Our foundry moves sand core packs for engine blocks from an assembly table to the mould line by hoist.
We need a pneumatic frame clamp gripper that hangs from the hoist and that one operator works by hand.

1. Quantity is 40 a year, each set up for one core box. A middle-priced tool.
2. It carries a 40 kg pack, balanced about its middle. The sand is brittle: each end face stands at most 200 N of squeeze.
3. The pack is 500 mm long. Each end has two sockets on its middle line, 40 and 145 mm below the top: 29 mm at the mouth, narrowing by 11 degrees a side, 25 mm deep. The core box can add up to 4 mm of relief under each socket.
4. The top has two plain holes on the same middle line, 26 mm across, 25 mm deep and 350 mm apart, centred on the length. The table lies 45 mm below the lower sockets.
5. Grip heights must adjust by 5 mm either way.
6. The tool must centre itself when lowered 5 mm off. Open, it must clear each end of the pack by 15 mm.
7. The hoist has filtered air at 5 to 6 bar through a hose of 8 mm outside diameter, and no electricity. One hand control must stay where it is put. Opening or closing takes 2 seconds at most, at an adjustable speed.
8. If the hose bursts with a pack in the air, the tool must hold it long enough to set it down.
9. The hoist's hook needs an eye at least 70 mm wide.
10. Limits are 900 mm wide when open, 550 mm high when hanging, 180 mm deep, and 10 kg.
11. It works in sand dust without greasing. Parts that wear against the sand must be replaceable on site with hand tools.

## Design

## What 40 kg of sand asks for

The pack weighs 392 N, so each end carries 196 N. A friction grip at a coefficient of 0.4 needs 196 / 0.4 = 490 N on each end face, and the sand stands 200 N. The weight must therefore rest on something inside the sockets.

| Grip | Verdict |
|---|---|
| Friction pads on the ends | 490 N against 200 N allowed |
| Pins on straight slides | Enter squarely, but put two sliding guides in sand dust |
| **Pins on swinging arms** | One plain pivot each; the pins enter on an arc, so the sockets need relief |

I choose two arms on a beam, with two tapered pins each. The pivots are 540 mm apart, and the pins sit 83 and 188 mm below them. Closed, opposite tips are 456 mm apart, so each pin enters the pack by 22 mm.

On their arc the upper tips pass up to 2.7 mm below their final taper. The upper sockets need 3 mm of relief and the lower ones 1 mm, within the 4 mm offered.

## One cylinder for two arms

A cylinder per arm needs two units, two brackets and twice the tubing. One cylinder floating between the arm tops, 92 mm above the pivots, pushes both equally and needs no bracket. The price is that nothing keeps the arms in step on the way.

The load tries to open each arm. The worst case is all the weight at the tips of the lower pins, with no friction on the taper:

- offset: 196 N × 42 mm = 8.2 N m
- wedge: 196 N × 0.196 × 178 mm = 6.8 N m

With the weight midway along the pins, the sum falls from 15 to 12 N m.

| Each arm | Needed | Given |
|---|---|---|
| Closed, 6 bar | 15 N m | 264 N × 92 mm = 24 N m |
| Closed, 5 bar | 15 N m | 220 N × 92 mm = 20 N m |

A 20 mm bore gives only 13 N m at 5 bar, so the bore is 25 mm. A 70 mm lever gives 15.4 N m, which leaves hardly any margin.

Even 20 N m is only 1.3 times the need, and a load held by air is usually given twice. The bore must grow to 32 mm, for 20 × (32 / 25)² = 33 N m at 5 bar; hanger, lands and pivots have to be worked out again for it.

The stroke is 100 mm, of which 98 are used: asin(49 / 92) = 32 degrees per arm. That draws the upper tips back by 51 mm. An 80 mm stroke gives 25 degrees and clears the pack by only 14 mm.

## Closing on steel, not on sand

If the arms closed until the pack stopped them, the cylinder would squeeze it. Instead each arm stops upright on a 4 mm high land at the foot of its slot in the beam, with 2 mm of stroke in reserve so that the air presses both arms home. The collars behind the pins then stand 7 mm off the pack.

The land lies 11 to 15 mm below the pivot. At the full 295 N of piston force it sees at most 295 × 92 / 11 = 2.5 kN, or 39 MPa over 16 × 4 mm. It and the arm's mating face stay unpainted, because paint would shift the closed position.

On opening, the piston's rear bumper ends the stroke. A slope in the slot stops an arm that runs ahead at 35 degrees.

## Finding the pack

Two cones under the beam enter the holes in the top. Each tapers from 29 to 13 mm and comes to rest where it is 26 mm wide, which puts the gripping pins level with the sockets. The narrow tip catches a hole 6.5 mm off centre.

Each gripping pin screws onto a slotted collar that clamps on the arm with one M8 screw. Slots in the arm give 6 mm of setting either way. Pins and cones are of C45 with induction-hardened tapers, against the sand.

Thread locker holds both, and a plain round foot would give a hold only to padded grips. So each has two flats, 24 mm across: 13 mm long on the cones, and 6 mm on the gripping pins, which leaves 1 mm to the sand. The pins need a flat spanner less than 6 mm thick.

## Pivots in dust

Each pivot is a 10 mm pin in two flanged PTFE-bronze bushes; the top hinges have 8 mm pins. The flanges serve as thrust washers, with 0.5 mm of end play. The pivot takes the strut and land forces together, 295 + 2,467 N = 2.8 kN. Over two bushes of 10 × 8 mm that is 17 MPa. The joints run dry, so no grease holds sand.

## Hanging from the hook

The cylinder fills the middle above the beam, so a U-shaped hanger straddles it, with 35 mm between its legs for a 29 mm cylinder cap. Two rings lead to the hook. With tool and pack at 476 N, the large ring bends by 476 × 44 / π = 6,670 N mm; over 71.6 mm³ that is 93 MPa, against a yield of 355.

The weight bends the beam by at most 238 N × 270 mm = 64 N m, and the strut adds 295 N × 94.5 mm = 28 N m in the same sense. Together they make 25 MPa at the middle. Its 35 mm depth comes from the arm slot and two 6.25 mm cheeks. In steel the model comes to an estimated 8.5 kg, so aluminium isn't needed unless the parts still missing add more than 1.5 kg.

## Pieces and processes at 40 a year

No piece earns a mould or die. Sawing, turning, milling, laser cutting, bending and welding shape them all.

| Pieces | Material | Process and what it asks |
|---|---|---|
| Beam, arms | S235 | Sawn bright bar, milled; outer faces stay as bought |
| Hanger, rings | S355 | Bent rod; rings left open by 14 mm for linking |
| Valve plate | S235 | Laser-cut, tapped |
| Nameplates | Stainless 304 | Laser-cut |
| Pin seats | C45 | Turned, then slotted |
| Gripping pins, cones | C45 | Turned, flats milled, hardened, blackened |
| Pivot and hinge pins | 42CrMo4 | Turned |
| Forks | S235 | Milled, welded to their sleeves |
| Sleeves | S235 | Turned, tapped |

Bought: the cylinder, a 5/2 hand lever valve with detents, fittings, flow controls, silencers, tubes, bushes, washers, clips, screws, nuts and a stud. The cylinder is ordered with its tail tapped M10, because a strut that pushes must be rigid from hinge to hinge.

## Air and a burst hose

The valve sits on the front of the beam. Two 6 mm tubes lead to the cylinder, which moves 49 mm sideways and 14 mm down, so both have slack. A meter-out flow control at each port sets the speed.

The inlet elbow holds a non-return valve. If the hose bursts, at least 5 bar stays in, where the worst case needs 15 / 24 × 6 = 3.8 bar, or 3 bar with the weight midway along the pins.

## Assembly and service

1. Weld plate and hanger to the beam. Hook in each ring, press it shut and butt-weld it. Proof-load to 1 kN, then paint.
2. Fit the cones. Build the arms with bushes, seats and pins.
3. Hang the right arm, pass the strut through the hanger and pin it on, then add the left arm.
4. Fit valve, fittings and tubes.
5. Turn the rod in its sleeve until 2 mm of stroke is left, and lock it. Set the seats on a master core.

## Check against the brief

| Need | Verdict |
|---|---|
| 40 a year, middle price | No tooling; not costed, so the price has to be worked out before release |
| 40 kg | Missed, the margin is too small: 20 N m against 15 at 5 bar, where twice is usual; ring welds to be proof-loaded |
| End faces, 200 N | Open: the wedge presses each end with 196 × 0.196 = 38 N, but the tapers have only 0.9 mm of play lengthwise. Beyond it an upper pin can press with 264 × 92 / 83 = 293 N; the buyer must give the core's tolerance, and the pins be slimmed to suit |
| Sockets and holes | Met, with 3 and 1 mm of relief |
| Table | Met: arms end 23 mm above it |
| Setting, 5 mm | Met: 6 mm |
| Centring from 5 mm off | Met: 6.5 mm |
| 15 mm clear when open | Met: 17 mm at the other end when one arm is at its 35 degree stop and the pins are set fully up |
| Air supply, hand control | Met: 8 mm inlet, detented lever |
| 2 seconds | 98 mm at 200 mm/s = 0.5 s; to be tested |
| Burst hose | Holding time depends on leaks; to be tested |
| Hook eye, 70 mm | Met: 79 mm |
| Size | 782 mm wide open, 496 high hanging, 160 deep with the large ring turned crosswise; the sprung hanger may add 54 mm of height at most, to be checked |
| 10 kg | Estimated at 8.5 kg without the larger cylinder, lever lock and guards; to be weighed with them |
| Dust, no grease | Dry bushes without seals; life to be tested |
| Wear parts replaceable | Met: cones and gripping pins unscrew by hand tools, with spanner flats clear of the sand |

Of four weak spots I accept only the second. The lever can still release a hanging pack, so the hanger must sit on a spring and lock the lever while it carries more than the tool itself; spring and travel have to be worked out. The arms may move out of step. Above the pivot, the gap between each arm and its slot's root closes from 9 mm as the arm opens; below, it closes from 8 mm as the arm closes. So fingers must stay off the beam's ends. Each slot needs a guard that keeps them out of both gaps over the whole swing; its shape has to be worked out, because a fixed cover would stand in the arm's way. The closing arms can also trap a hand against the pack, with 7 mm left behind the pins; a way to keep the free hand out has to be found before release.

The model below doesn't have the larger cylinder, the lever lock, the guards or anything that keeps the free hand out yet. All four hold up its release.

design.py (build123d, millimetres) builds the pieces and their assembly, and ends with product, the parts list, where each made piece names the folder of its shop programs. Its other words: bodies: what moves as one, the first standing still; joins: how the copies of a body hold; joints: a tree, each at 0 in the pose drawn; after: joints that move first; holds_by: the pair that keeps a setting, or hand, or load; stops: copies that meet at the end of a range; loops: pins that close a linkage; followers: pushed along until they touch; springs: their two ends; cables: drawn only; order: each copy with the way it comes from, and how far; show: about six seconds of the product at work; stands: false if it is held, hung or bolted down; mounted: what a wall, door or bench holds; slack: loose by nature, but captive; along: threaded on before the wire is fixed; bends: pressed aside as the other moves; carries: the load of its use; yearly: how many are made in a year; spec: the ratings, loads, sizes and flows of such a product; drives: what moves each axis; tools: tool points with their payload; tolerances: datums, sizes and fits that matter, by piece. Part 1 of 2:

FILE: design.py
"""Hoist-hung pneumatic sand core gripper: a beam, two lever arms and a cylinder that floats between their tops."""
from math import asin, cos, degrees, pi, radians, sin, sqrt, tan

from build123d import *


# Linkage
PIVOT_X, PIVOT_Z = 270, 210
LEVER = 92  # pivot to top hinge
STRUT_Z = PIVOT_Z + LEVER
STROKE = 100
RESERVE = 2  # stroke that is left when the closed arms stand on the beam, so that the air presses both home
TRAVEL = STROKE - RESERVE
OPEN = degrees(asin(TRAVEL / 2 / LEVER))
OPEN_STOP = 35  # the beam stops an arm that runs ahead of the other
GRIP_DROPS = (83, 188)  # pivot to the upper and the lower gripping pin

# Edges and tap drills
LEAD_IN = 0.5
TAP_DRILL = {3: 2.5, 4: 3.3, 8: 6.8, 12: 10.2}
BUSH_EDGE, HANGER_EDGE, PIN_EDGE, ROOT_R, CLIP_PLAY = 0.3, 1, 1, 0.5, 0.05

# Beam
BEAM_L, BEAM_H, BEAM_R = 562, 25, 1
BEAM_W = 35
PIVOT_RISE = 2.5  # above the beam's middle
BEAM_Z = PIVOT_Z - PIVOT_RISE
SLOT_W, SLOT_R = 22.5, 3  # the forks of beam and links
STOP_LAND = 4  # at the foot of each fork's root; it and the arm's face that meets it are left bare of paint
ROOT_RELIEF = 2.5  # above the land the root stands back, so that the flanges of the bushes lie on flat cheeks

# Arms, pin seats and gripping pins
ARM_W, ARM_R = 20, 2
ADJUST = 6  # each seat can be set this far up or down its arm
SEAT_D, SEAT_EDGE = 32, 2
SEAT_BACK, SEAT_FACE = 12, 13  # its ends, from the arm's middle
SEAT_SLOT = ARM_W + 0.1  # set on a master core, then its screw draws both cheeks onto the bare arm with 15 N m
SEAT_SPOT_D, SEAT_SPOT_L, SEAT_SCREW_L = 14, 2, 35  # the screw's full thread runs right through the rear cheek
STUB_D, STUB_PITCH, SEAT_STUB_L, RELIEF_D, RELIEF_L = 12, 1.75, 16, 9.4, 3.5  # M12 for the gripping pin
# The core's sockets follow this taper. The upper tips swing in up to 2.7 below it, so the upper sockets need 3 of play
# under the pin and the lower ones 1; the core hangs on the tops of the pins
GRIP_D, GRIP_L, GRIP_TIP_D, GRIP_TIP_R, GRIP_LAND = 31, 29, 20, 3, 1
GRIP_THREAD_L, GRIP_HOLE_L = 19, 22
SPANNER_AF, GRIP_FLATS_L, CONE_FLATS_L = 24, 6, 13  # two flats at the foot of each gripping pin and cone, clear of the sand

# Locating cones
CONE_X = 175
CONE_D, CONE_L, CONE_TAPER_L, CONE_TIP_D, CONE_TIP_R = 29, 45, 21, 13, 5
CONE_BORE, CONE_BORE_L, CONE_SPIGOT_L, SPIGOT_PLAY = 14, 6, 5, 0.05
CONE_THREAD_L, CONE_HOLE_L = 17, 22
CONE_SCREW_L, M8_CLEAR, M8_SINK_D, M8_SINK_L = 25, 9, 15, 8.6

# Pivots and top hinges: each pin is pressed into the front cheek of its fork, and the arm turns on it in two dry bushes
HEAD_D, HEAD_H, HEAD_EDGE = 15, 6, 0.8
PIVOT_D, HINGE_D, PIN_PLAY, PIN_PRESS = 10, 8, 0.04, 0.03
PIN_END_PLAY, PIN_LAND = 0.5, 2.5
WASHER = {10: (10.5, 20, 2), 8: (8.4, 16, 1.6)}  # ISO 7089: bore, outside, thickness
CLIP = {10: (8, 16, 1), 8: (6, 12, 0.7)}  # DIN 6799: groove, outside, thickness
BUSH = {10: (18, 9), 8: (15, 9.5)}  # ISO 3547 flanged bushes: flange, length overall
BUSH_WALL, BUSH_PRESS, FLANGE_T = 1, 0.04, 1

# Links
FORK_H, FORK_NOSE, FORK_BACK, FORK_NOSE_R, FORK_EDGE_R = 21, 11.5, 20, 8, 3
FORK_W, FORK_ROOT = 30, 12.5
SLEEVE_D, COLLAR_D, COLLAR_L, COLLAR_TAPER_L, COLLAR_R = 16, 25.5, 4.5, 6.5, 1.5
LONG_SLEEVE_L, SHORT_SLEEVE_L = 89.5, 51
PILOT_D, PILOT_L, PILOT_PLAY = 10, 6, 0.15  # sets the sleeve on its fork for welding
LINK_THREAD, ROD_PITCH, STUD_PITCH = 10, 1.25, 1.5
LONG_THREAD_L, SHORT_THREAD_L, TAP_RUN_OUT = 20, 25, 5
STUD_L, STUD_IN_TAIL, TAIL_THREAD_L = 50, 11, 13  # the tail is tapped through into its empty eye
NUT_AF, NUT_T = 16, 5  # ISO 4035 M10

# Hanger and rings
HANGER_D, HANGER_H = 10, 180.5
HANGER_R = (BEAM_W + HANGER_D) / 2  # a U whose legs lie on both faces of the beam
RING_BAR, SMALL_RING_R, LARGE_RING_R = 9, 25.5, 44
RING_GAP, RING_BEVEL = 14, 3  # each ring is bent open, with its ends bevelled for the butt weld
SMALL_RING_AT, SMALL_RING_TURN = (4.5, 0, 373.5), 16
LARGE_RING_AT, LARGE_RING_TURN = (6.5, 0, 424.5), -9
SMALL_BUTT, LARGE_BUTT = 189, -64  # where the welds lie, from the right

# Nameplates
PLATE_L, PLATE_H, PLATE_T, PLATE_R = 118, 16, 1, 1
PLATE_XS, PLATE_PITCH = (-182, 172), 108  # the left plate stands further out, clear of the valve
M3_CLEAR, PLATE_THREAD_L, PLATE_HOLE_L = 3.4, 6.5, 8.5

# Cylinder: rod end, nose, eye and G1/8 ports to ISO 6432; body and tail are a little longer. Lengths run from the front cap's face toward the tail
CYLINDER_X = -23
BORE, ROD_D, BARREL_D, BODY_L = 25, 10, 26.5, 174
CAP_D, CAP_L, PORT_FLAT = 29, 18, 12.5
NOSE_D, NOSE_L, NOSE_RELIEF, NOSE_NUT_AF, NOSE_NUT_T = 22, 22, 2.5, 30, 10
TAIL_L, TAIL_W, TAIL_EDGE, EYE_D, EYE_AT = 25, 16, 2.5, 8, 9.5
ROD_OUT, ROD_THREAD_L, ROD_FLATS = 6, 22, 9
CAP_SPIGOT_L, CAP_ROOM_D, PORT_L, THROAT_D = 8, 12.5, 5.5, 4.4
CAP_SEAL_AT, CAP_SEAL_CORD, CRIMP_AT, CRIMP_W, CRIMP_DEPTH = 5.8, 1.5, 2.5, 2, 0.5
GUIDE_D, GUIDE_AT, GUIDE_L = 12, -15, 14
ROD_SEAL_D, ROD_SEAL_AT, ROD_SEAL_L = 16, -21, 4.5
BUMPER_D, BUMPER_BORE, BUMPER_T = 20.5, 15, 1.5  # sunk by as much as it stands out
PISTON_AT = CAP_L + CAP_SPIGOT_L + BUMPER_T
PISTON_D, PISTON_L, PISTON_THREAD = 24.4, BODY_L - STROKE - 2 * PISTON_AT, 8
PISTON_NUT_AF, PISTON_NUT_T, PISTON_NUT_AT = 12, 4, PISTON_L - 4.5
CUP_D, CUP_L, CUP_AT, BAND_D, BAND_L, MAGNET_D = 19, 3, 2, 23, 4, 17
ROD_SHOULDER = -NOSE_L - ROD_OUT - STROKE
G18, G18_PITCH, G14, G14_PITCH = 9.73, 0.907, 13.16, 1.337  # ISO 228 G1/8 and G1/4
AIR_BAR = 6

# Hand lever valve with five ports and two positions. Lengths run from the middle of its body
VALVE_X, VALVE_Z = -78, 224
VALVE_L, VALVE_H, VALVE_T, COVER_L, HOUSING_L, END_H = 55, 37, 22, 7.5, 26, 36
VALVE_HOLES = ((0, 12.3), (-10.5, -12.3), (10.5, -12.3))
VALVE_HOLE_D, VALVE_SINK_D, VALVE_SINK_L, VALVE_SCREW_L = 4.5, 7.6, 2, 25
OUTLET_X, EXHAUST_X, VALVE_PORT_L = 11, 19, 9
SPOOL_BORE, SPOOL_D, SPOOL_STEM_D = 10, 9.6, 6
GALLERY_D, GALLERY_W, GALLERY_PITCH = 14, 5, 8.4
SPOOL_TRAVEL = GALLERY_PITCH / 2
SPOOL_SEALS = tuple(k * SPOOL_TRAVEL for k in (-6, -4, -1, 0, 3, 5))
SPOOL_CORD, SPOOL_LAND, SPOOL_ENDS, TONGUE_T = 1.4, 2.8, (-29.5, 45), 5
LEVER_X = (VALVE_L + HOUSING_L) / 2
LEVER_ARM, LEVER_LEAN, LEVER_THROW = 13.5, 3, 18  # pivot to spool; the two detents
LEVER_BALL_D, LEVER_D, LEVER_PIN_D, LEVER_TIP = 5, 6, 2.5, 38
LEVER_L, HANDLE_AT, HANDLE_D, HANDLE_END_D, DIMPLE_D = 63, 21, 10, 12, 2
TURRET_D, TURRET_L, TURRET_SLOT, BOOT_D = 22, 10, 12.5, 18
DETENT_X, DETENT_BALL_D, DETENT_SINK, PLUG_D, PLUG_L = 32.5, 4, 0.8, 5, 4
SPRING_D, SPRING_BORE = 3.6, 2.6
END_SCREWS, END_SCREW_L, END_SCREW_GRIP, END_SINK_D = ((7, 12), (-7, -12)), 10, 4, 6  # hold cover and housing
SET_SCREW_AT, SET_SCREW_D, SET_SCREW_L = (50, 14.5), 3, 4
MOUNT_L, MOUNT_H, MOUNT_R, MOUNT_SHIFT = 83, 39, 2, (12.5, 1.5)
MOUNT_T = 6
VALVE_Y = -BEAM_W / 2 - MOUNT_T - VALVE_T / 2

# Fittings and tubes; the pipe threads go in with sealant. Lengths run from the port's face
TUBE_D, COLLET_GAP, COLLET_OUT, COLLET_RIM = 6, 1.5, 3.3, 3
COLLET_IN, COLLET_WALL, BARB_L, TUBE_IN, STUB_L = 4.7, 1, 1.5, 12, 8
FITTING_AF, FITTING_HEX, FITTING_L = 14, (3.5, 13), 14.5
SILENCER_AF, SILENCER_HEX, SILENCER_L, SILENCER_D = 12, (2, 6.5), 19.5, 8.6
ELBOW_D, ELBOW_DROP, ELBOW_HEX, ELBOW_WAIST_D, ELBOW_WAIST_AT, ELBOW_RIB_W = 15.5, 23.5, (1.5, 5.5), 13.5, 17, 4
SUPPLY_D, ELBOW_REACH, SWIVEL_D, SWIVEL_L = 8, 21, 10, 8  # the socket looks to the back
CHECK_ROOM_D, CHECK_SEAT_D, CHECK_APEX, CHECK_BALL_D, CHECK_LIFT = 9, 3.2, 8, 5, 2.5  # non-return valve in the elbow's stud, on a 90 degree seat
BRIDGE_AT, BRIDGE_T = -6, 1.2  # carries its spring
BANJO_D, BANJO_Z, STEM_D, STEM_AF, STEM_TOP, JAM_AF, JAM_TOP = 13, (1.5, 13), 8, 10, 17, 8, 20
SOCKET_D, SOCKET_Z, SOCKET_L, FERRULE_D, FERRULE_L = 11.5, 8.5, 21.5, 10, 2
NEEDLE_D, KNOB_D, KNOB_Z = 4, 7.5, (26.5, 31)
FRONT_SWING = -30  # the front flow control is set once, toward the back, which gives the red tube a wide loop

BASE = (Align.CENTER, Align.CENTER, Align.MIN)
TOP = (Align.CENTER, Align.CENTER, Align.MAX)
PORT_SIDE = Plane(origin=(0, 0, 0), x_dir=(0, 0, 1), z_dir=(-1, 0, 0))


def round_bar(d, start, end, plane=Plane.XY, at=(0, 0), mode=Mode.ADD):
    """Adds a cylinder along the plane's normal to the part being built."""
    with BuildSketch(plane.offset(start)) as section:
        with Locations(at):
            Circle(d / 2)
    extrude(section.sketch, amount=end - start, dir=plane.z_dir, mode=mode)


def bore(d, start, end, plane=Plane.XY, at=(0, 0)):
    round_bar(d, start, end, plane, at, Mode.SUBTRACT)


def turned(*points, plane=Plane.XY, mode=Mode.ADD):
    """Revolves an outline of (diameter, length) about the plane's normal."""
    with BuildSketch(Plane(plane.origin, plane.x_dir, -plane.y_dir)) as outline:
        with BuildLine():
            Polyline(*[(d / 2, z) for d, z in points], close=True)
        make_face()
    revolve(outline.sketch, Axis(plane.origin, plane.z_dir), mode=mode)


def groove(outside, root, start, end):
    turned((root, start), (outside, start), (outside, end), (root, end), mode=Mode.SUBTRACT)


def chamfered_bore(d, start, end, plane=Plane.XY, lead=LEAD_IN):
    """A through hole with a lead-in at each mouth."""
    mouth = d + 2 * lead
    turned((0, start), (mouth, start), (d, start + lead), (d, end - lead), (mouth, end), (0, end), plane=plane, mode=Mode.SUBTRACT)


def tapped_hole(d, drill, thread_l, hole_l, plane):
    """A blind thread that runs from the plane against its normal, with the drill's point."""
    point = drill / 2 / tan(radians(70))
    turned((0, 0), (d, 0), (d, -thread_l), (drill, -thread_l), (drill, -hole_l), (0, -hole_l - point), plane=plane, mode=Mode.SUBTRACT)


def hexagon(af, start, end):
    """A hexagon with turned-off corners."""
    corners = af / cos(radians(30))
    edge = (corners - af) / 2 * tan(radians(30))
    with BuildPart() as nut:
        with BuildSketch(Plane.XY.offset(start)):
            RegularPolygon(af / 2, 6, major_radius=False)
        extrude(amount=end - start)
        turned((0, start), (af - 0.2, start), (corners + 0.2, start + edge), (corners + 0.2, end - edge), (af - 0.2, end), (0, end), mode=Mode.INTERSECT)
    add(nut.part)


def rims(part, z, d):
    """The round edges of that diameter at that height."""
    return [e for e in part.edges().filter_by(GeomType.CIRCLE) if abs(e.arc_center.Z - z) < 1e-4 and abs(2 * e.radius - d) < 1e-4]


# ---------------------------------------------------------------- frame

def fork_root():
    """The root of a beam fork as (inward from the pivot, above the beam's middle): foot, ledge, knee and top.
    The closed arm stands upright on the land between foot and ledge, and the slope stops the arm on opening."""
    foot, wide = ARM_W / 2, radians(OPEN_STOP)
    back = foot + ROOT_RELIEF
    top = (foot + (BEAM_H / 2 - PIVOT_RISE) * sin(wide)) / cos(wide)
    return (foot, -BEAM_H / 2), (back, STOP_LAND - BEAM_H / 2), (back, BEAM_H / 2 - (top - back) / tan(wide)), (top, BEAM_H / 2)


PLATE_HOLES = [x + side * PLATE_PITCH / 2 for x in PLATE_XS for side in (-1, 1)]


def make_beam():
    (foot, _), (back, ledge), *_ = fork_root()
    with BuildPart() as beam:
        with BuildSketch(Plane.YZ):
            RectangleRounded(BEAM_W, BEAM_H, BEAM_R)
        extrude(amount=BEAM_L / 2, both=True)
        # Fork slot: one cut straight down and one along the slope
        for lean, root in ((0, foot), (OPEN_STOP, ARM_W / 2)):
            with BuildSketch(Plane((-PIVOT_X, 0, PIVOT_RISE)).rotated((0, lean, 0))):
                with Locations((root, 0)):
                    RectangleRounded(3 * ARM_W, SLOT_W, SLOT_R, align=(Align.MAX, Align.CENTER))
            extrude(amount=2 * BEAM_H, both=True, mode=Mode.SUBTRACT)
        # Relief above the land
        with BuildSketch(Plane.XY.offset(ledge)):
            with Locations((back - PIVOT_X, 0)):
                RectangleRounded(3 * ARM_W, SLOT_W, SLOT_R, align=(Align.MAX, Align.CENTER))
        extrude(amount=BEAM_H, mode=Mode.SUBTRACT)
        with Locations(Plane.XZ.offset(BEAM_W / 2)), Locations((-PIVOT_X, PIVOT_RISE)):
            CounterSinkHole(PIVOT_D / 2, PIVOT_D / 2 + LEAD_IN, counter_sink_angle=90)
        # Cone seat and its sunk screw
        with Locations((-CONE_X, 0, BEAM_H / 2)):
            CounterBoreHole(M8_CLEAR / 2, M8_SINK_D / 2, M8_SINK_L)
        turned((0, 0), (CONE_BORE + 2 * LEAD_IN, 0), (CONE_BORE, LEAD_IN), (CONE_BORE, CONE_BORE_L), (0, CONE_BORE_L),
               plane=Plane((-CONE_X, 0, -BEAM_H / 2), (1, 0, 0), (0, 0, 1)), mode=Mode.SUBTRACT)
        split(bisect_by=Plane.YZ, keep=Keep.BOTTOM)
        mirror(about=Plane.YZ)
        for x in PLATE_HOLES:
            tapped_hole(3, TAP_DRILL[3], PLATE_THREAD_L, PLATE_HOLE_L, Plane((x, -BEAM_W / 2, 0), (1, 0, 0), (0, -1, 0)))
    return beam.part


HANGER_LEG = HANGER_H - HANGER_R - HANGER_D / 2


def make_hanger():
    with BuildPart() as hanger:
        with BuildLine(Plane.YZ) as path:
            Line((-HANGER_R, 0), (-HANGER_R, HANGER_LEG))
            ThreePointArc((-HANGER_R, HANGER_LEG), (0, HANGER_LEG + HANGER_R), (HANGER_R, HANGER_LEG))
            Line((HANGER_R, HANGER_LEG), (HANGER_R, 0))
        with BuildSketch():
            with Locations((0, -HANGER_R)):
                Circle(HANGER_D / 2)
        sweep(path=path.line)
        chamfer(rims(hanger, 0, HANGER_D), HANGER_EDGE)
    return hanger.part


def ring(radius):
    """As it is once it has been linked, pressed shut, butt-welded right through and dressed flush."""
    with BuildPart() as hoop:
        Torus(radius, RING_BAR / 2)
    return hoop.part


def open_ring_path(radius):
    """The radius and the angle of the ring as it is bent. Its gap lies on +x, on the circle of the closed ring."""
    wider = radius + RING_GAP / (2 * pi)
    return wider, 360 * radius / wider


def open_ring(radius):
    wider, angle = open_ring_path(radius)
    centre = (radius - wider, 0, 0)
    with BuildPart() as hoop:
        with BuildSketch(Plane(centre, (1, 0, 0), (0, -1, 0)).rotated((0, 0, 180 - angle / 2))):
            with Locations((wider, 0)):
                Circle(RING_BAR / 2)
        revolve(axis=Axis(centre, (0, 0, 1)), revolution_arc=angle)
        for end in hoop.faces().filter_by(GeomType.PLANE):
            turned((RING_BAR - 2 * RING_BEVEL, 0), (2 * RING_BAR - 2 * RING_BEVEL, -RING_BAR / 2), (2 * RING_BAR - 2 * RING_BEVEL, 0), plane=Plane(end), mode=Mode.SUBTRACT)
    return hoop.part


def make_small_ring():
    return ring(SMALL_RING_R)


def make_large_ring():
    return ring(LARGE_RING_R)


def make_valve_plate():
    """Its origin lies under the middle of the valve's body."""
    with BuildPart() as plate:
        with BuildSketch():
            with Locations(MOUNT_SHIFT):
                RectangleRounded(MOUNT_L, MOUNT_H, MOUNT_R)
            with Locations(*VALVE_HOLES):
                Circle(4 / 2, mode=Mode.SUBTRACT)  # M4
        extrude(amount=MOUNT_T)
    return plate.part


def make_nameplate():
    with BuildPart() as plate:
        with BuildSketch():
            RectangleRounded(PLATE_L, PLATE_H, PLATE_R)
            with GridLocations(PLATE_PITCH, 0, 2, 1):
                Circle(M3_CLEAR / 2, mode=Mode.SUBTRACT)
        extrude(amount=PLATE_T)
    return plate.part


def make_locating_cone():
    """The shoulder is at z = 0 and the tip points up."""
    with BuildPart() as cone:
        turned((0, 0), (CONE_D, 0), (CONE_D, CONE_L - CONE_TAPER_L), (CONE_TIP_D, CONE_L), (0, CONE_L))
        fillet(rims(cone, CONE_L, CONE_TIP_D), CONE_TIP_R)
        round_bar(CONE_BORE - SPIGOT_PLAY, -CONE_SPIGOT_L, 0)
        chamfer(rims(cone, -CONE_SPIGOT_L, CONE_BORE - SPIGOT_PLAY), LEAD_IN)
        fillet(rims(cone, 0, CONE_BORE - SPIGOT_PLAY), ROOT_R)
        tapped_hole(8, TAP_DRILL[8], CONE_THREAD_L, CONE_HOLE_L, Plane((0, 0, -CONE_SPIGOT_L), (1, 0, 0), (0, 0, -1)))
        with Locations(*[(0, side * SPANNER_AF, 0) for side in (-1, 1)]):
            Box(CONE_D, SPANNER_AF, CONE_FLATS_L, align=BASE, mode=Mode.SUBTRACT)
    return cone.part


# ---------------------------------------------------------------- arms

def make_arm():
    """The pivot is the origin. One arm serves both sides."""
    half = ARM_W / 2
    with BuildPart() as arm:
        with BuildSketch(Plane.XY.offset(-PIVOT_Z)):
            RectangleRounded(ARM_W, ARM_W, ARM_R)
        extrude(amount=STRUT_Z + half)
        # The top is rounded to swing in its fork
        with BuildSketch(Plane.XZ):
            with Locations((0, LEVER)):
                Rectangle(2 * ARM_W, ARM_W, align=(Align.CENTER, Align.MIN))
                Circle(half, mode=Mode.SUBTRACT)
        extrude(amount=ARM_W, both=True, mode=Mode.SUBTRACT)
        for pin, z in ((PIVOT_D, 0), (HINGE_D, LEVER)):
            chamfered_bore(pin + 2 * BUSH_WALL, -half, half, Plane((0, 0, z), (1, 0, 0), (0, -1, 0)))
        # Slots for the seats' screws
        with BuildSketch(Plane.XZ):
            with Locations(*[(0, -drop) for drop in GRIP_DROPS]):
                SlotCenterToCenter(2 * ADJUST, M8_CLEAR, rotation=90)
        extrude(amount=half, both=True, mode=Mode.SUBTRACT)
    return arm.part


def make_pin_seat():
    """A slotted clamp collar that straddles the arm from inside. The origin lies on the arm's middle, z toward the core."""
    tip = SEAT_FACE + SEAT_STUB_L
    with BuildPart() as seat:
        round_bar(SEAT_D, -SEAT_BACK, SEAT_FACE)
        round_bar(STUB_D, SEAT_FACE, tip)  # M12
        chamfer(rims(seat, -SEAT_BACK, SEAT_D), SEAT_EDGE)
        chamfer(rims(seat, SEAT_FACE, SEAT_D), LEAD_IN)
        chamfer(rims(seat, tip, STUB_D), PIN_EDGE)
        groove(STUB_D + 1, RELIEF_D, SEAT_FACE, SEAT_FACE + RELIEF_L)
        bore(SEAT_SPOT_D, SEAT_D / 2 - SEAT_SPOT_L, SEAT_D / 2, Plane.XZ)
        bore(M8_CLEAR, 0, SEAT_D / 2, Plane.XZ)
        bore(8, -SEAT_D / 2, 0, Plane.XZ)  # M8 in the rear cheek
        with Locations((0, 0, ARM_W / 2)):
            Box(2 * SEAT_D, SEAT_SLOT, 2 * ARM_W, align=TOP, mode=Mode.SUBTRACT)
    return seat.part


def make_gripping_pin():
    """The wearing part. It bears on its seat at z = 0."""
    with BuildPart() as pin:
        turned((0, 0), (GRIP_D, 0), (GRIP_D, GRIP_LAND), (GRIP_TIP_D, GRIP_L), (0, GRIP_L))
        fillet(rims(pin, GRIP_L, GRIP_TIP_D), GRIP_TIP_R)
        tapped_hole(STUB_D, TAP_DRILL[STUB_D], GRIP_THREAD_L, GRIP_HOLE_L, Plane((0, 0, 0), (1, 0, 0), (0, 0, -1)))
        with Locations(*[(0, side * SPANNER_AF, 0) for side in (-1, 1)]):
            Box(GRIP_D, SPANNER_AF, GRIP_FLATS_L, align=BASE, mode=Mode.SUBTRACT)
    return pin.part


def clip_at(d, grip):
    """From under a pin's head to its clip groove."""
    return grip + WASHER[d][2] + PIN_END_PLAY


def pin_length(d, grip):
    return clip_at(d, grip) + CLIP[d][2] + PIN_LAND


def pin_seat_length(grip):
    """The pressed seat under a pin's head is as long as the cheek is thick."""
    return (grip - SLOT_W) / 2


def headed_pin(d, grip):
    """The head bears at z = 0 and the shank points up."""
    root, _, clip = CLIP[d]
    with BuildPart() as pin:
        round_bar(HEAD_D, -HEAD_H, 0)
        chamfer(rims(pin, -HEAD_H, HEAD_D), HEAD_EDGE)
        round_bar(d - PIN_PLAY, 0, pin_length(d, grip))
        chamfer(rims(pin, pin_length(d, grip), d - PIN_PLAY), PIN_EDGE)
        turned((0, 0), (d + PIN_PRESS, 0), (d + PIN_PRESS, pin_seat_length(grip) - LEAD_IN), (d - PIN_PLAY, pin_seat_length(grip)), (0, pin_seat_length(grip)))
        groove(HEAD_D, root, clip_at(d, grip), clip_at(d, grip) + clip + CLIP_PLAY)  # DIN 6799
    return pin.part


def make_pivot_pin():
    return headed_pin(PIVOT_D, BEAM_W)


def make_hinge_pin():
    return headed_pin(HINGE_D, FORK_W)


# ---------------------------------------------------------------- links

def make_fork():
    """The hinge is the origin, x toward the cylinder."""
    with BuildPart() as fork:
        with BuildSketch(Plane.XZ) as outline:
            with Locations((FORK_BACK, 0)):
                Rectangle(FORK_NOSE + FORK_BACK, FORK_H, align=(Align.MAX, Align.CENTER))
            fillet(outline.vertices().group_by(Axis.X)[0], FORK_NOSE_R)
        extrude(amount=FORK_W / 2, both=True)
        faces = fork.faces().filter_by(Plane.XZ)
        fillet([e for e in faces.edges() if e.center().X < FORK_BACK - 1], FORK_EDGE_R)
        with BuildSketch():
            with Locations((FORK_ROOT, 0)):
                RectangleRounded(3 * ARM_W, SLOT_W, SLOT_R, align=(Align.MAX, Align.CENTER))
        extrude(amount=FORK_H, both=True, mode=Mode.SUBTRACT)
        chamfered_bore(HINGE_D, -FORK_W / 2, FORK_W / 2, Plane.XZ)
        bore(PILOT_D, 0, FORK_BACK, Plane.YZ)
    return fork.part


def sleeve(length, pitch, thread_l):
    """The collar meets the fork at z = 0."""
    with BuildPart() as link:
        turned((0, 0), (COLLAR_D, 0), (COLLAR_D, COLLAR_L), (SLEEVE_D, COLLAR_L + COLLAR_TAPER_L), (SLEEVE_D, length), (0, length))
        fillet(rims(link, 0, COLLAR_D) + rims(link, COLLAR_L, COLLAR_D), COLLAR_R)
        round_bar(PILOT_D - PILOT_PLAY, -PILOT_L, 0)
        chamfer(rims(link, length, SLEEVE_D) + rims(link, -PILOT_L, PILOT_D - PILOT_PLAY), LEAD_IN)
        tapped_hole(LINK_THREAD, round(LINK_THREAD - pitch, 1), thread_l, thread_l + TAP_RUN_OUT, Plane.XY.offset(length))
    return link.part


def make_long_sleeve():
    return sleeve(LONG_SLEEVE_L, ROD_PITCH, LONG_THREAD_L)


def make_short_sleeve():
    return sleeve(SHORT_SLEEVE_L, STUD_PITCH, SHORT_THREAD_L)


# ---------------------------------------------------------------- cylinder (bought); z runs toward the tail, the ports look to -x

def o_ring(inside, cord):
    with BuildPart() as seal:
        Torus((inside + cord) / 2, cord / 2)
    return seal.part


def bushing(inside, outside, length):
    with BuildPart() as part:
        round_bar(outside, 0, length)
        bore(inside, 0, length)
    return part.part


CAP_SEAL_ROOT = BORE - 1.6 * CAP_SEAL_CORD


def cap_blank():
    """What both caps share: the outer face at z = 0, a flat with the port, and the spigot that the barrel is rolled onto."""
    with BuildPart() as cap:
        round_bar(CAP_D, 0, CAP_L)
        chamfer(cap.edges().filter_by(GeomType.CIRCLE), LEAD_IN)
        round_bar(BORE, CAP_L, CAP_L + CAP_SPIGOT_L)
        groove(CAP_D, BORE - 2 * CRIMP_DEPTH, CAP_L + CRIMP_AT - CRIMP_W / 2, CAP_L + CRIMP_AT + CRIMP_W / 2)
        groove(CAP_D, CAP_SEAL_ROOT, CAP_L + CAP_SEAL_AT - 1, CAP_L + CAP_SEAL_AT + 1)
        round_bar(NOSE_D, -NOSE_L, 0)
        groove(CAP_D, NOSE_D - 2, -NOSE_RELIEF, 0)
        with Locations((-PORT_FLAT, 0, 0)):
            Box(CAP_D, CAP_D, CAP_L, align=(Align.MAX, Align.CENTER, Align.MIN), mode=Mode.SUBTRACT)
        bore(G18, PORT_FLAT - PORT_L, PORT_FLAT, PORT_SIDE, (CAP_L / 2, 0))
        bore(THROAT_D, 0, PORT_FLAT, PORT_SIDE, (CAP_L / 2, 0))
        bore(CAP_ROOM_D, CAP_L / 2 - THROAT_D, CAP_L + CAP_SPIGOT_L)
        groove(BUMPER_D, BUMPER_BORE, CAP_L + CAP_SPIGOT_L - BUMPER_T, CAP_L + CAP_SPIGOT_L)
    return cap.part


def make_front_cap():
    with BuildPart() as cap:
        add(cap_blank())
        chamfer(rims(cap, -NOSE_L, NOSE_D), 1)
        bore(ROD_D + 1, -NOSE_L, CAP_L)
        bore(GUIDE_D, GUIDE_AT, GUIDE_AT + GUIDE_L)
        bore(ROD_SEAL_D, ROD_SEAL_AT, ROD_SEAL_AT + ROD_SEAL_L)
    return cap.part


def make_rear_cap():
    with BuildPart() as cap:
        add(cap_blank())
        round_bar(NOSE_D, -TAIL_L, -NOSE_L)
        chamfer(rims(cap, -TAIL_L, NOSE_D), TAIL_EDGE)
        with Locations(*[(0, side * TAIL_W, 3) for side in (-1, 1)]):
            Box(CAP_D, TAIL_W, 2 * TAIL_L, align=TOP, mode=Mode.SUBTRACT)
        chamfered_bore(EYE_D, -TAIL_W / 2, TAIL_W / 2, Plane((0, 0, -EYE_AT), (1, 0, 0), (0, -1, 0)), lead=1)
        bore(LINK_THREAD, -TAIL_L, TAIL_THREAD_L - TAIL_L)  # tapped M10 for the stud
    return cap.part


def make_barrel():
    with BuildPart() as barrel:
        round_bar(BARREL_D, CAP_L, BODY_L - CAP_L)
        bore(BORE, CAP_L, BODY_L - CAP_L)
        for z in (CAP_L + CRIMP_AT - CRIMP_W / 2, BODY_L - CAP_L - CRIMP_AT - CRIMP_W / 2):
            round_bar(BORE, z, z + CRIMP_W)
            bore(BORE - 2 * CRIMP_DEPTH, z, z + CRIMP_W)
            groove(CAP_D, BARREL_D - 2 * CRIMP_DEPTH, z + CRIMP_DEPTH, z + CRIMP_W - CRIMP_DEPTH)
    return barrel.part


def make_piston_rod():
    tip = ROD_SHOULDER - ROD_THREAD_L
    with BuildPart() as rod:
        round_bar(ROD_D, tip, PISTON_AT)
        chamfer(rims(rod, tip, ROD_D), 0.8)
        round_bar(PISTON_THREAD, PISTON_AT, PISTON_AT + PISTON_L)
        with Locations(*[(0, side * ROD_FLATS, ROD_SHOULDER) for side in (-1, 1)]):
            Box(ROD_D, ROD_FLATS, ROD_OUT - 1, align=BASE, mode=Mode.SUBTRACT)
    return rod.part


def make_piston():
    with BuildPart() as piston:
        round_bar(PISTON_D, 0, PISTON_L)
        bore(PISTON_THREAD + 0.04, 0, PISTON_L)
        bore(PISTON_NUT_AF + 3, PISTON_NUT_AT, PISTON_L)
        for z in (CUP_AT, PISTON_L - CUP_AT - CUP_L):
            groove(BORE, CUP_D, z, z + CUP_L)
        groove(BORE, MAGNET_D, (PISTON_L - BAND_L) / 2, (PISTON_L + BAND_L) / 2)
    return piston.part


def lip_seal(seat, lip, length):
    """A U-ring that sits on one diameter and presses its lip on the other. It opens toward +z."""
    step = (lip - seat) / 6
    with BuildPart() as seal:
        turned((seat, 0), (lip - step, 0), (lip, length - 0.6), (lip - step, length), (seat + 3 * step, length / 2), (seat + step, length), (seat, length))
    return seal.part


def make_piston_seal():
    return lip_seal(CUP_D, BORE + 0.9, CUP_L)


def make_rod_seal():
    return lip_seal(ROD_SEAL_D, ROD_D - 0.9, ROD_SEAL_L)


def nut(af, thread, thickness):
    with BuildPart() as part:
        hexagon(af, 0, thickness)
        bore(thread, 0, thickness)
    return part.part


# ---------------------------------------------------------------- hand lever valve (bought); the spool lies along x

OUTLETS = ((-OUTLET_X, -GALLERY_PITCH), (OUTLET_X, GALLERY_PITCH))  # port, and the gallery that it opens into
UNDERSIDE = ((-EXHAUST_X, -2 * GALLERY_PITCH, G18), (0, 0, G14), (EXHAUST_X, 2 * GALLERY_PITCH, G18))
TAIL_X = LEVER_X - LEVER_ARM * sin(radians(LEVER_LEAN))
DETENT_Z = -(SPOOL_D + DETENT_BALL_D) / 2 + DETENT_SINK
PLUG_Z = -VALVE_H / 2 + 1
END_SEAT = VALVE_L / 2 + END_SCREW_GRIP
END_HOLE_L = END_SCREW_L - END_SCREW_GRIP + 1
SPRING_Z = PLUG_Z + PLUG_L
SPRING_L = DETENT_Z - sqrt(DETENT_BALL_D**2 - SPRING_BORE**2) / 2 - SPRING_Z  # the ball nests in its end


def make_valve_body():
    top = VALVE_H / 2
    with BuildPart() as body:
        Box(VALVE_L, VALVE_T, VALVE_H)
        chamfer(body.edges().filter_by(Axis.X), LEAD_IN)
        bore(SPOOL_BORE, -VALVE_L / 2, VALVE_L / 2, Plane.YZ)
        for k in range(-2, 3):
            bore(GALLERY_D, k * GALLERY_PITCH - GALLERY_W / 2, k * GALLERY_PITCH + GALLERY_W / 2, Plane.YZ)
        for port, gallery in OUTLETS:
            bore(G14, top - VALVE_PORT_L, top, at=(port, 0))
            bore(THROAT_D, 0, top, at=(gallery, 0))
        for port, gallery, thread in UNDERSIDE:
            bore(thread, -top, VALVE_PORT_L - top, at=(port, 0))
            bore(THROAT_D, -top, 0, at=(gallery, 0))
        for at in END_SCREWS:
            bore(3, -VALVE_L / 2, END_HOLE_L - VALVE_L / 2, Plane.YZ, at)  # M3
            bore(3, VALVE_L / 2 - END_HOLE_L, VALVE_L / 2, Plane.YZ, at)
        with Locations(Plane.XZ.offset(VALVE_T / 2)), Locations(*VALVE_HOLES):
            CounterBoreHole(VALVE_HOLE_D / 2, VALVE_SINK_D / 2, VALVE_SINK_L)
    return body.part


def make_valve_cover():
    with BuildPart() as cover:
        with Locations((-(VALVE_L + COVER_L) / 2, 0, 0)):
            Box(COVER_L, VALVE_T, END_H)
        chamfer(cover.faces().sort_by(Axis.X)[0].edges(), 0.8)
        bore(SPOOL_BORE, SPOOL_ENDS[0], 0, Plane.YZ)
        bore(1.5, -VALVE_L, 0, Plane.YZ)  # vent
        for at in END_SCREWS:
            bore(M3_CLEAR, -VALVE_L, 0, Plane.YZ, at)
            bore(END_SINK_D, -VALVE_L, -END_SEAT, Plane.YZ, at)
    return cover.part


def make_lever_housing():
    front = VALVE_T / 2
    with BuildPart() as housing:
        with Locations((LEVER_X, 0, 0)):
            Box(HOUSING_L, VALVE_T, END_H)
        chamfer(housing.faces().sort_by(Axis.X)[-1].edges(), 0.8)
        turned((0, front), (TURRET_D, front), (TURRET_D, front + TURRET_L - 1), (TURRET_D - 2, front + TURRET_L), (0, front + TURRET_L),
               plane=Plane((LEVER_X, 0, 0), (1, 0, 0), (0, -1, 0)))  # M22 x 1.5 for a panel
        round_bar(BOOT_D - 2, front + TURRET_L, front + TURRET_L + 2.5, Plane.XZ, (LEVER_X, 0))  # the boot grips here
        bore(SPOOL_BORE, 0, SPOOL_ENDS[1] + SPOOL_TRAVEL, Plane.YZ)
        with BuildSketch(Plane.XZ):
            with Locations((LEVER_X, 0)):
                RectangleRounded(TURRET_SLOT, LEVER_D + 0.2, 1)
        extrude(amount=front + 2 * TURRET_L, mode=Mode.SUBTRACT)
        bore(LEVER_PIN_D, -TURRET_D / 2, TURRET_D / 2, at=(LEVER_X, -LEVER_ARM))
        bore(DETENT_BALL_D + 0.1, -VALVE_H / 2, 0, at=(DETENT_X, 0))
        bore(PLUG_D, -VALVE_H / 2, SPRING_Z + 1, at=(DETENT_X, 0))
        bore(SET_SCREW_D, front - SET_SCREW_L, front, Plane.XZ, SET_SCREW_AT)
        for at in END_SCREWS:
            bore(M3_CLEAR, 0, VALVE_L, Plane.YZ, at)
            bore(END_SINK_D, END_SEAT, VALVE_L, Plane.YZ, at)
    return housing.part


SPOOL_ROOT = SPOOL_BORE - 1.7 * SPOOL_CORD


def make_valve_spool():
    """Along z. As it stands it joins the inlet to the right outlet, and the left outlet to its exhaust."""
    start, end = SPOOL_ENDS
    with BuildPart() as spool:
        round_bar(SPOOL_STEM_D, start, end)
        round_bar(SPOOL_D, start, SPOOL_SEALS[0])
        round_bar(SPOOL_D, SPOOL_SEALS[-1], end)
        for z in SPOOL_SEALS:
            round_bar(SPOOL_D, z - SPOOL_LAND / 2, z + SPOOL_LAND / 2)
            groove(SPOOL_BORE, SPOOL_ROOT, z - 0.6 * SPOOL_CORD, z + 0.6 * SPOOL_CORD)
        for z in (DETENT_X, DETENT_X - SPOOL_TRAVEL):
            with Locations((0, 0, z)):
                Torus(-DETENT_Z, DETENT_BALL_D / 2, mode=Mode.SUBTRACT)
        with Locations(*[(0, side * TONGUE_T, TAIL_X - 4) for side in (-1, 1)]):
            Box(SPOOL_BORE, TONGUE_T, SPOOL_BORE, align=BASE, mode=Mode.SUBTRACT)
        bore(LEVER_BALL_D + 0.1, -SPOOL_D, SPOOL_D, Plane.XZ, (0, TAIL_X))
    return spool.part


def make_valve_lever():
    """Along z from its pivot; the ball at its tail drives the spool."""
    with BuildPart() as lever:
        turned((0, -LEVER_ARM), (3, -LEVER_ARM), (3, 4 - LEVER_ARM), (LEVER_D, -3), (LEVER_D, LEVER_TIP), (0, LEVER_TIP))
        with Locations((0, 0, -LEVER_ARM)):
            Sphere(LEVER_BALL_D / 2)
        bore(LEVER_PIN_D + 0.05, -LEVER_D, LEVER_D, Plane.XZ)
    return lever.part


def make_valve_handle():
    with BuildPart() as handle:
        turned((0, HANDLE_AT), (HANDLE_D, HANDLE_AT), (HANDLE_END_D, LEVER_L), (0, LEVER_L))
        fillet(rims(handle, LEVER_L, HANDLE_END_D), 4)
        bore(LEVER_D, HANDLE_AT, LEVER_TIP)
        bore(DIMPLE_D, LEVER_L - LEAD_IN, LEVER_L)
    return handle.part


def make_valve_boot():
    """A rubber bellows from the turret's rim, z = 0, to the lever."""
    neck, height = LEVER_D + 2, 13
    with BuildPart() as boot:
        turned((BOOT_D, 0), (BOOT_D, 4), (BOOT_D - 4, 6), (BOOT_D - 3, 8), (neck + 2, height), (neck, height),
               (BOOT_D - 5, 8), (BOOT_D - 6, 5.5), (BOOT_D - 2, 3.5), (BOOT_D - 2, 0))
    return boot.part


def plain_pin(d, length):
    with BuildPart() as pin:
        Cylinder(d / 2, length)
    return pin.part


def ball(d):
    with BuildPart() as part:
        Sphere(d / 2)
    return part.part


# ---------------------------------------------------------------- fittings (bought); z = 0 is the port's face

def collet(tube):
    """The push-in collet with its barb and release ring; z = 0 is the fitting's mouth."""
    with BuildPart() as part:
        round_bar(tube + 2 * COLLET_WALL, -COLLET_IN, COLLET_GAP)
        round_bar(tube + 3 * COLLET_WALL, -COLLET_IN, BARB_L - COLLET_IN)
        round_bar(tube + 2 * COLLET_RIM, COLLET_GAP, COLLET_OUT)
        chamfer(rims(part, COLLET_OUT, tube + 2 * COLLET_RIM), LEAD_IN)
        bore(tube, -COLLET_IN, COLLET_OUT)
    return part.part


def tube_socket(tube, mouth, plane=Plane.XY, at=(0, 0)):
    bore(tube + 2 * COLLET_WALL, mouth - COLLET_IN, mouth, plane, at)
    bore(tube + 3 * COLLET_WALL, mouth - COLLET_IN, mouth - COLLET_IN + BARB_L, plane, at)
    bore(tube, mouth - TUBE_IN, mouth, plane, at)


def make_straight_fitting():
    with BuildPart() as fitting:
        round_bar(G14, -STUB_L, FITTING_HEX[0])  # R1/4
        hexagon(FITTING_AF, *FITTING_HEX)
        round_bar(FITTING_AF - 3, FITTING_HEX[1], FITTING_L)
        tube_socket(TUBE_D, FITTING_L)
        bore(THROAT_D, -STUB_L, FITTING_L)
        bore(G14 - 4, -STUB_L, 0)
    return fitting.part


def make_silencer():
    low, high = SILENCER_HEX
    with BuildPart() as silencer:
        round_bar(G18, -PORT_L, low)  # R1/8
        hexagon(SILENCER_AF, low, high)
        turned((0, high), (SILENCER_D, high), (SILENCER_D - 1, SILENCER_L), (0, SILENCER_L))  # porous bronze
        chamfer(rims(silencer, SILENCER_L, SILENCER_D - 1), LEAD_IN)
        bore(THROAT_D, -PORT_L, SILENCER_L - 1.5)
    return silencer.part


CHECK_BALL_Z = CHECK_APEX - CHECK_BALL_D / 2 / sin(radians(45))
CHECK_SPRING_Z = BRIDGE_AT + BRIDGE_T
CHECK_SPRING_L = CHECK_BALL_Z - sqrt(CHECK_BALL_D**2 - SPRING_BORE**2) / 2 - CHECK_SPRING_Z  # the ball nests in its end


def make_elbow_stud():
    """Air from the hose lifts a ball off the seat inside it, and can't flow back."""
    low, high = ELBOW_HEX
    with BuildPart() as stud:
        round_bar(G14, -STUB_L, low)  # R1/4
        hexagon(FITTING_AF, low, high)
        round_bar(SWIVEL_D, high, high + SWIVEL_L)
        turned((0, -STUB_L), (CHECK_ROOM_D, -STUB_L), (CHECK_ROOM_D, CHECK_APEX - CHECK_ROOM_D / 2), (0, CHECK_APEX), mode=Mode.SUBTRACT)
        bore(CHECK_SEAT_D, 0, CHECK_APEX)
        bore(SUPPLY_D - 2, CHECK_APEX, ELBOW_DROP)
    return stud.part


def make_spring_bridge():
    """A bar across the stud's bore; the air passes on both sides."""
    with BuildPart() as bridge:
        with BuildSketch():
            Circle(CHECK_ROOM_D / 2 + BUSH_PRESS / 2)
            Circle(CHECK_ROOM_D / 2 - BUSH_EDGE, mode=Mode.SUBTRACT)
            Rectangle(CHECK_ROOM_D - BUSH_EDGE, SPRING_D / 2)
        extrude(amount=BRIDGE_T)
    return bridge.part


def make_elbow_body():
    top = ELBOW_HEX[1]
    with BuildPart() as elbow:
        round_bar(ELBOW_D - 0.5, top, ELBOW_WAIST_AT)
        round_bar(ELBOW_WAIST_D, ELBOW_WAIST_AT, ELBOW_DROP)
        with Locations((0, 0, ELBOW_DROP)):
            Sphere(ELBOW_D / 2 + 0.2)
        round_bar(ELBOW_D + 1.4, -ELBOW_RIB_W / 2, ELBOW_RIB_W / 2, Plane.YZ, (0, ELBOW_DROP))  # rib round the knee
        round_bar(ELBOW_D, 0, ELBOW_REACH, Plane.XZ, (0, ELBOW_DROP))
        bore(SWIVEL_D, top, top + SWIVEL_L)
        bore(SUPPLY_D - 2, top, ELBOW_DROP + 2)
        bore(SUPPLY_D - 2.5, 0, ELBOW_REACH, Plane.XZ, (0, ELBOW_DROP))
        tube_socket(SUPPLY_D, ELBOW_REACH, Plane.XZ, (0, ELBOW_DROP))
    return elbow.part


def make_flow_stem():
    low, high = BANJO_Z
    with BuildPart() as stem:
        round_bar(G18, 1 - PORT_L, 0)  # R1/8
        round_bar(BANJO_D - 1, 0, low)
        round_bar(STEM_D, low, high)
        hexagon(STEM_AF, high, STEM_TOP)
        hexagon(JAM_AF, STEM_TOP, JAM_TOP)  # lock nut
        bore(NEEDLE_D, -PORT_L, JAM_TOP)
        bore(3, -STEM_D, STEM_D, Plane.YZ, (0, SOCKET_Z))
    return stem.part


def make_flow_body():
    (low, high), mouth = BANJO_Z, SOCKET_L - FERRULE_L
    with BuildPart() as banjo:
        round_bar(BANJO_D, low, high)
        chamfer(banjo.edges().filter_by(GeomType.CIRCLE), LEAD_IN)
        turned((0, 0), (8, 0), (8, 8), (SOCKET_D, 10), (SOCKET_D, mouth - LEAD_IN), (SOCKET_D - 2 * LEAD_IN, mouth), (0, mouth),
               plane=Plane((0, 0, SOCKET_Z), (0, 1, 0), (1, 0, 0)))
        bore(STEM_D, low, high)
        bore(3.5, 0, SOCKET_L, Plane.YZ, (0, SOCKET_Z))
        tube_socket(TUBE_D, SOCKET_L, Plane.YZ, (0, SOCKET_Z))
    return banjo.part


def make_flow_needle():
    low, high = KNOB_Z
    with BuildPart() as needle:
        turned((0, SOCKET_Z - 4), (1, SOCKET_Z - 4), (2, SOCKET_Z + 1), (NEEDLE_D, SOCKET_Z + 2), (NEEDLE_D, low), (0, low))
        round_bar(KNOB_D, low, high)
        chamfer(rims(needle, low, KNOB_D) + rims(needle, high, KNOB_D), LEAD_IN)
    return needle.part


# ---------------------------------------------------------------- standard parts

def cap_screw(d, length):
    """ISO 4762."""
    head, key = {3: (5.5, 2.5), 4: (7, 3), 8: (13, 6)}[d]
    with BuildPart() as screw:
        round_bar(head, 0, d)
        round_bar(d, -length, 0)
        chamfer(rims(screw, d, head) + rims(screw, -length, d), 0.075 * d)
        with BuildSketch(Plane.XY.offset(d)):
            RegularPolygon(key / 2, 6, major_radius=False)
        extrude(amount=-0.55 * d, mode=Mode.SUBTRACT)
    return screw.part


def set_screw(d, length):
    """ISO 4026."""
    with BuildPart() as screw:
        round_bar(d, -length, 0)
        with BuildSketch():
            RegularPolygon(d / 4, 6, major_radius=False)
        extrude(amount=-0.4 * length, mode=Mode.SUBTRACT)
    return screw.part


def make_plate_screw():
    """ISO 7045 M3 x 6."""
    with BuildPart() as screw:
        round_bar(5.6, 0, 2.4)
        fillet(rims(screw, 2.4, 5.6), 1.4)
        round_bar(3, -6, 0)
        with Locations((0, 0, 2.4)), PolarLocations(0, 2, angular_range=180):
            Box(3, 0.7, 1.4, align=TOP, mode=Mode.SUBTRACT)
    return screw.part


def make_stud():
    with BuildPart() as stud:
        round_bar(LINK_THREAD, -STUD_L, 0)
        chamfer(stud.edges().filter_by(GeomType.CIRCLE), 0.6)
    return stud.part


def flanged_bush(d):
    """ISO 3547, with its bore as fitted. The flange bears at z = 0 and serves as the thrust washer."""
    (flange, length), outside = BUSH[d], d + 2 * BUSH_WALL + BUSH_PRESS
    with BuildPart() as bush:
        round_bar(flange, -FLANGE_T, 0)
        round_bar(outside, 0, length - FLANGE_T)
        chamfer(rims(bush, length - FLANGE_T, outside), BUSH_EDGE)
        chamfered_bore(d, -FLANGE_T, length - FLANGE_T, lead=BUSH_EDGE)
    return bush.part


def e_clip(d):
    """DIN 6799, open toward +x."""
    root, outside, thickness = CLIP[d]
    with BuildPart() as clip:
        with BuildSketch():
            Circle(outside / 2)
            Circle(root / 2, mode=Mode.SUBTRACT)
            Rectangle(outside, 0.85 * root, align=(Align.MIN, Align.CENTER), mode=Mode.SUBTRACT)
        extrude(amount=thickness)
    return clip.part


# ---------------------------------------------------------------- places

SIDES = (-1, 1)  # left, right
TO_BACK, TO_FRONT, TO_RIGHT, FLIP = Rot(-90, 0, 0), Rot(90, 0, 0), Rot(0, 90, 0), Rot(180, 0, 0)
PIVOTS = [Pos(side * PIVOT_X, 0, PIVOT_Z) for side in SIDES]
HINGES = [Pos(side * PIVOT_X, 0, STRUT_Z) for side in SIDES]
INWARD = [Rot(0, -90 * side, 0) for side in SIDES]
SEATS = [pivot * Pos(0, 0, -drop) for pivot in PIVOTS for drop in GRIP_DROPS]
SEAT_TURNS = [turn for turn in INWARD for drop in GRIP_DROPS]
BUSH_SIDES = (Pos(0, -ARM_W / 2, 0) * TO_BACK, Pos(0, ARM_W / 2, 0) * TO_FRONT)
CYLINDER = Pos(CYLINDER_X, 0, STRUT_Z) * TO_RIGHT
CAPS = (CYLINDER, CYLINDER * Pos(0, 0, BODY_L) * FLIP)
ROD = CYLINDER * Pos(0, 0, RESERVE)
PISTON = ROD * Pos(0, 0, PISTON_AT)
TAIL_END = CYLINDER_X + BODY_L + TAIL_L
ROD_NUT_X = -PIVOT_X + FORK_BACK + LONG_SLEEVE_L
FLOWS = [Pos(CYLINDER_X + z, 0, STRUT_Z + PORT_FLAT) * Rot(0, 0, 180 + swing) for z, swing in ((CAP_L / 2, FRONT_SWING), (BODY_L - CAP_L / 2, 0))]
FLOW_MOUTH = Pos(SOCKET_L, 0, SOCKET_Z) * TO_RIGHT
VALVE = Pos(VALVE_X, VALVE_Y, VALVE_Z)
VALVE_LEVER = VALVE * Pos(LEVER_X, -LEVER_ARM, 0) * Rot(0, 0, LEVER_LEAN) * TO_FRONT
FITTINGS = [VALVE * Pos(side * OUTLET_X, 0, VALVE_H / 2) for side in SIDES]
SILENCERS = [VALVE * Pos(side * EXHAUST_X, 0, -VALVE_H / 2) * FLIP for side in SIDES]
ELBOW = VALVE * Pos(0, 0, -VALVE_H / 2) * FLIP
ELBOW_MOUTH = ELBOW * Pos(0, -ELBOW_REACH, ELBOW_DROP) * TO_FRONT

if __name__ == "__main__":
    arm, seat, grip, cone, fork = make_arm(), make_pin_seat(), make_gripping_pin(), make_locating_cone(), make_fork()

    pivot_pin, hinge_pin, pivot_bush, hinge_bush = make_pivot_pin(), make_hinge_pin(), flanged_bush(PIVOT_D), flanged_bush(HINGE_D)
    pivot_washer, hinge_washer, pivot_clip, hinge_clip = bushing(*WASHER[PIVOT_D]), bushing(*WASHER[HINGE_D]), e_clip(PIVOT_D), e_clip(HINGE_D)
    nameplate, plate_screw, lock_nut = make_nameplate(), make_plate_screw(), nut(NUT_AF, LINK_THREAD, NUT_T)
    seat_screw, cone_screw, valve_screw = cap_screw(8, SEAT_SCREW_L), cap_screw(8, CONE_SCREW_L), cap_screw(4, VALVE_SCREW_L)
    cap_seal, bumper, piston_seal = o_ring(CAP_SEAL_ROOT, CAP_SEAL_CORD), bushing(BUMPER_BORE, BUMPER_D, 2 * BUMPER_T), make_piston_seal()
    spool_seal, fitting, silencer, small_collet = o_ring(SPOOL_ROOT, SPOOL_CORD), make_straight_fitting(), make_silencer(), collet(TUBE_D)
    flow_stem, flow_body, flow_needle = make_flow_stem(), make_flow_body(), make_flow_needle()
    ferrule, end_screw = bushing(TUBE_D + 2 * COLLET_WALL, FERRULE_D, FERRULE_L), cap_screw(3, END_SCREW_L)
    assembly = Compound(children=[
        Pos(0, 0, BEAM_Z) * make_beam(),  # Beam-1
        Pos(0, 0, BEAM_Z - BEAM_H / 2) * make_hanger(),  # Hanger-1
        Pos(SMALL_RING_AT) * Rot(0, 0, SMALL_RING_TURN) * TO_FRONT * Rot(0, 0, SMALL_BUTT) * make_small_ring(),  # Small ring-1
        Pos(LARGE_RING_AT) * Rot(0, 0, LARGE_RING_TURN) * TO_FRONT * Rot(0, 0, LARGE_BUTT) * make_large_ring(),  # Large ring-1
        Pos(VALVE_X, -BEAM_W / 2, VALVE_Z) * TO_FRONT * make_valve_plate(),  # Valve plate-1
        *[Pos(x, -BEAM_W / 2, BEAM_Z) * TO_FRONT * nameplate for x in PLATE_XS],  # Nameplate
        *[Pos(x, -BEAM_W / 2 - PLATE_T, BEAM_Z) * TO_FRONT * plate_screw for x in PLATE_HOLES],  # Nameplate screw, thread lock
        *[Pos(side * CONE_X, 0, BEAM_Z - BEAM_H / 2) * FLIP * cone for side in SIDES],  # Locating cone
        *[Pos(side * CONE_X, 0, BEAM_Z + BEAM_H / 2 - M8_SINK_L) * cone_screw for side in SIDES],  # Cone screw, thread lock
        *[place * arm for place in PIVOTS],  # Arm
        *[place * turn * seat for place, turn in zip(SEATS, SEAT_TURNS)],  # Pin seat
        *[place * turn * Pos(0, 0, SEAT_FACE) * grip for place, turn in zip(SEATS, SEAT_TURNS)],  # Gripping pin
        *[place * TO_FRONT * Pos(0, 0, SEAT_D / 2 - SEAT_SPOT_L) * seat_screw for place in SEATS],  # Pin screw, thread lock
        *[place * face * pivot_bush for place in PIVOTS for face in BUSH_SIDES],  # Pivot bush
        *[place * TO_BACK * Pos(0, 0, -BEAM_W / 2) * pivot_pin for place in PIVOTS],  # Pivot pin
        *[place * TO_BACK * Pos(0, 0, BEAM_W / 2) * pivot_washer for place in PIVOTS],  # Pivot washer
        *[place * TO_BACK * Pos(0, 0, clip_at(PIVOT_D, BEAM_W) - BEAM_W / 2) * Rot(0, 0, 90) * pivot_clip for place in PIVOTS],  # Pivot clip
        *[place * face * hinge_bush for place in HINGES for face in BUSH_SIDES],  # Hinge bush
        *[place * TO_BACK * Pos(0, 0, -FORK_W / 2) * hinge_pin for place in HINGES],  # Hinge pin
        *[place * TO_BACK * Pos(0, 0, FORK_W / 2) * hinge_washer for place in HINGES],  # Hinge washer
        *[place * TO_BACK * Pos(0, 0, clip_at(HINGE_D, FORK_W) - FORK_W / 2) * Rot(0, 0, 90) * hinge_clip for place in HINGES],  # Hinge clip
        *[place * Rot(0, turn, 0) * fork for place, turn in zip(HINGES, (0, 180))],  # Fork
        HINGES[0] * INWARD[0] * Pos(0, 0, FORK_BACK) * make_long_sleeve(),  # Long sleeve-1
        HINGES[1] * INWARD[1] * Pos(0, 0, FORK_BACK) * make_short_sleeve(),  # Short sleeve-1
        Pos(ROD_NUT_X, 0, STRUT_Z) * TO_RIGHT * lock_nut,  # Rod nut-1
        Pos(TAIL_END, 0, STRUT_Z) * TO_RIGHT * Rot(0, 0, 30) * lock_nut,  # Stud nut-1
        Pos(TAIL_END - STUD_IN_TAIL + STUD_L, 0, STRUT_Z) * TO_RIGHT * make_stud(),  # Stud, thread lock-1
        CYLINDER * make_barrel(),  # Cylinder barrel-1
        CAPS[0] * make_front_cap(),  # Front cap-1
        CAPS[1] * make_rear_cap(),  # Rear cap-1
        *[place * Pos(0, 0, CAP_L + CAP_SEAL_AT) * cap_seal for place in CAPS],  # Cap seal
        *[place * Pos(0, 0, CAP_L + CAP_SPIGOT_L - BUMPER_T) * bumper for place in CAPS],  # Bumper
        CYLINDER * Pos(0, 0, GUIDE_AT) * bushing(ROD_D + 0.06, GUIDE_D, GUIDE_L),  # Guide bush-1
        CYLINDER * Pos(0, 0, ROD_SEAL_AT) * make_rod_seal(),  # Rod seal-1
        CYLINDER * Pos(0, 0, -NOSE_NUT_T) * Rot(0, 0, 30) * nut(NOSE_NUT_AF, NOSE_D, NOSE_NUT_T),  # Nose nut-1
        ROD * make_piston_rod(),  # Piston rod-1
        PISTON * make_piston(),  # Piston-1
        PISTON * Pos(0, 0, PISTON_NUT_AT) * nut(PISTON_NUT_AF, PISTON_THREAD, PISTON_NUT_T),  # Piston nut-1
        PISTON * Pos(0, 0, CUP_AT + CUP_L) * FLIP * piston_seal,  # Piston seal-1
        PISTON * Pos(0, 0, PISTON_L - CUP_AT - CUP_L) * piston_seal,  # Piston seal-2
        PISTON * Pos(0, 0, (PISTON_L - BAND_L) / 2) * bushing(MAGNET_D, BAND_D, BAND_L),  # Piston magnet-1
        PISTON * Pos(0, 0, (PISTON_L - BAND_L) / 2) * bushing(BAND_D, BORE - 0.08, BAND_L),  # Guide band-1
        *[place * flow_stem for place in FLOWS],  # Flow control stem
        *[place * flow_body for place in FLOWS],  # Flow control body
        *[place * flow_needle for place in FLOWS],  # Flow control needle
        *[place * FLOW_MOUTH * Pos(0, 0, -FERRULE_L) * ferrule for place in FLOWS],  # Flow control ferrule
        *[place * FLOW_MOUTH * small_collet for place in FLOWS],  # Flow control collet
        VALVE * make_valve_body(),  # Valve body-1
        VALVE * make_valve_cover(),  # Valve cover-1
        VALVE * make_lever_housing(),  # Lever housing-1
        VALVE * TO_RIGHT * make_valve_spool(),  # Valve spool-1
        *[VALVE * TO_RIGHT * Pos(0, 0, z) * spool_seal for z in SPOOL_SEALS],  # Spool seal
        VALVE_LEVER * make_valve_lever(),  # Valve lever-1
        VALVE_LEVER * make_valve_handle(),  # Valve handle-1
        VALVE * Pos(LEVER_X, -LEVER_ARM, 0) * plain_pin(LEVER_PIN_D, TURRET_D - 2),  # Lever pin-1
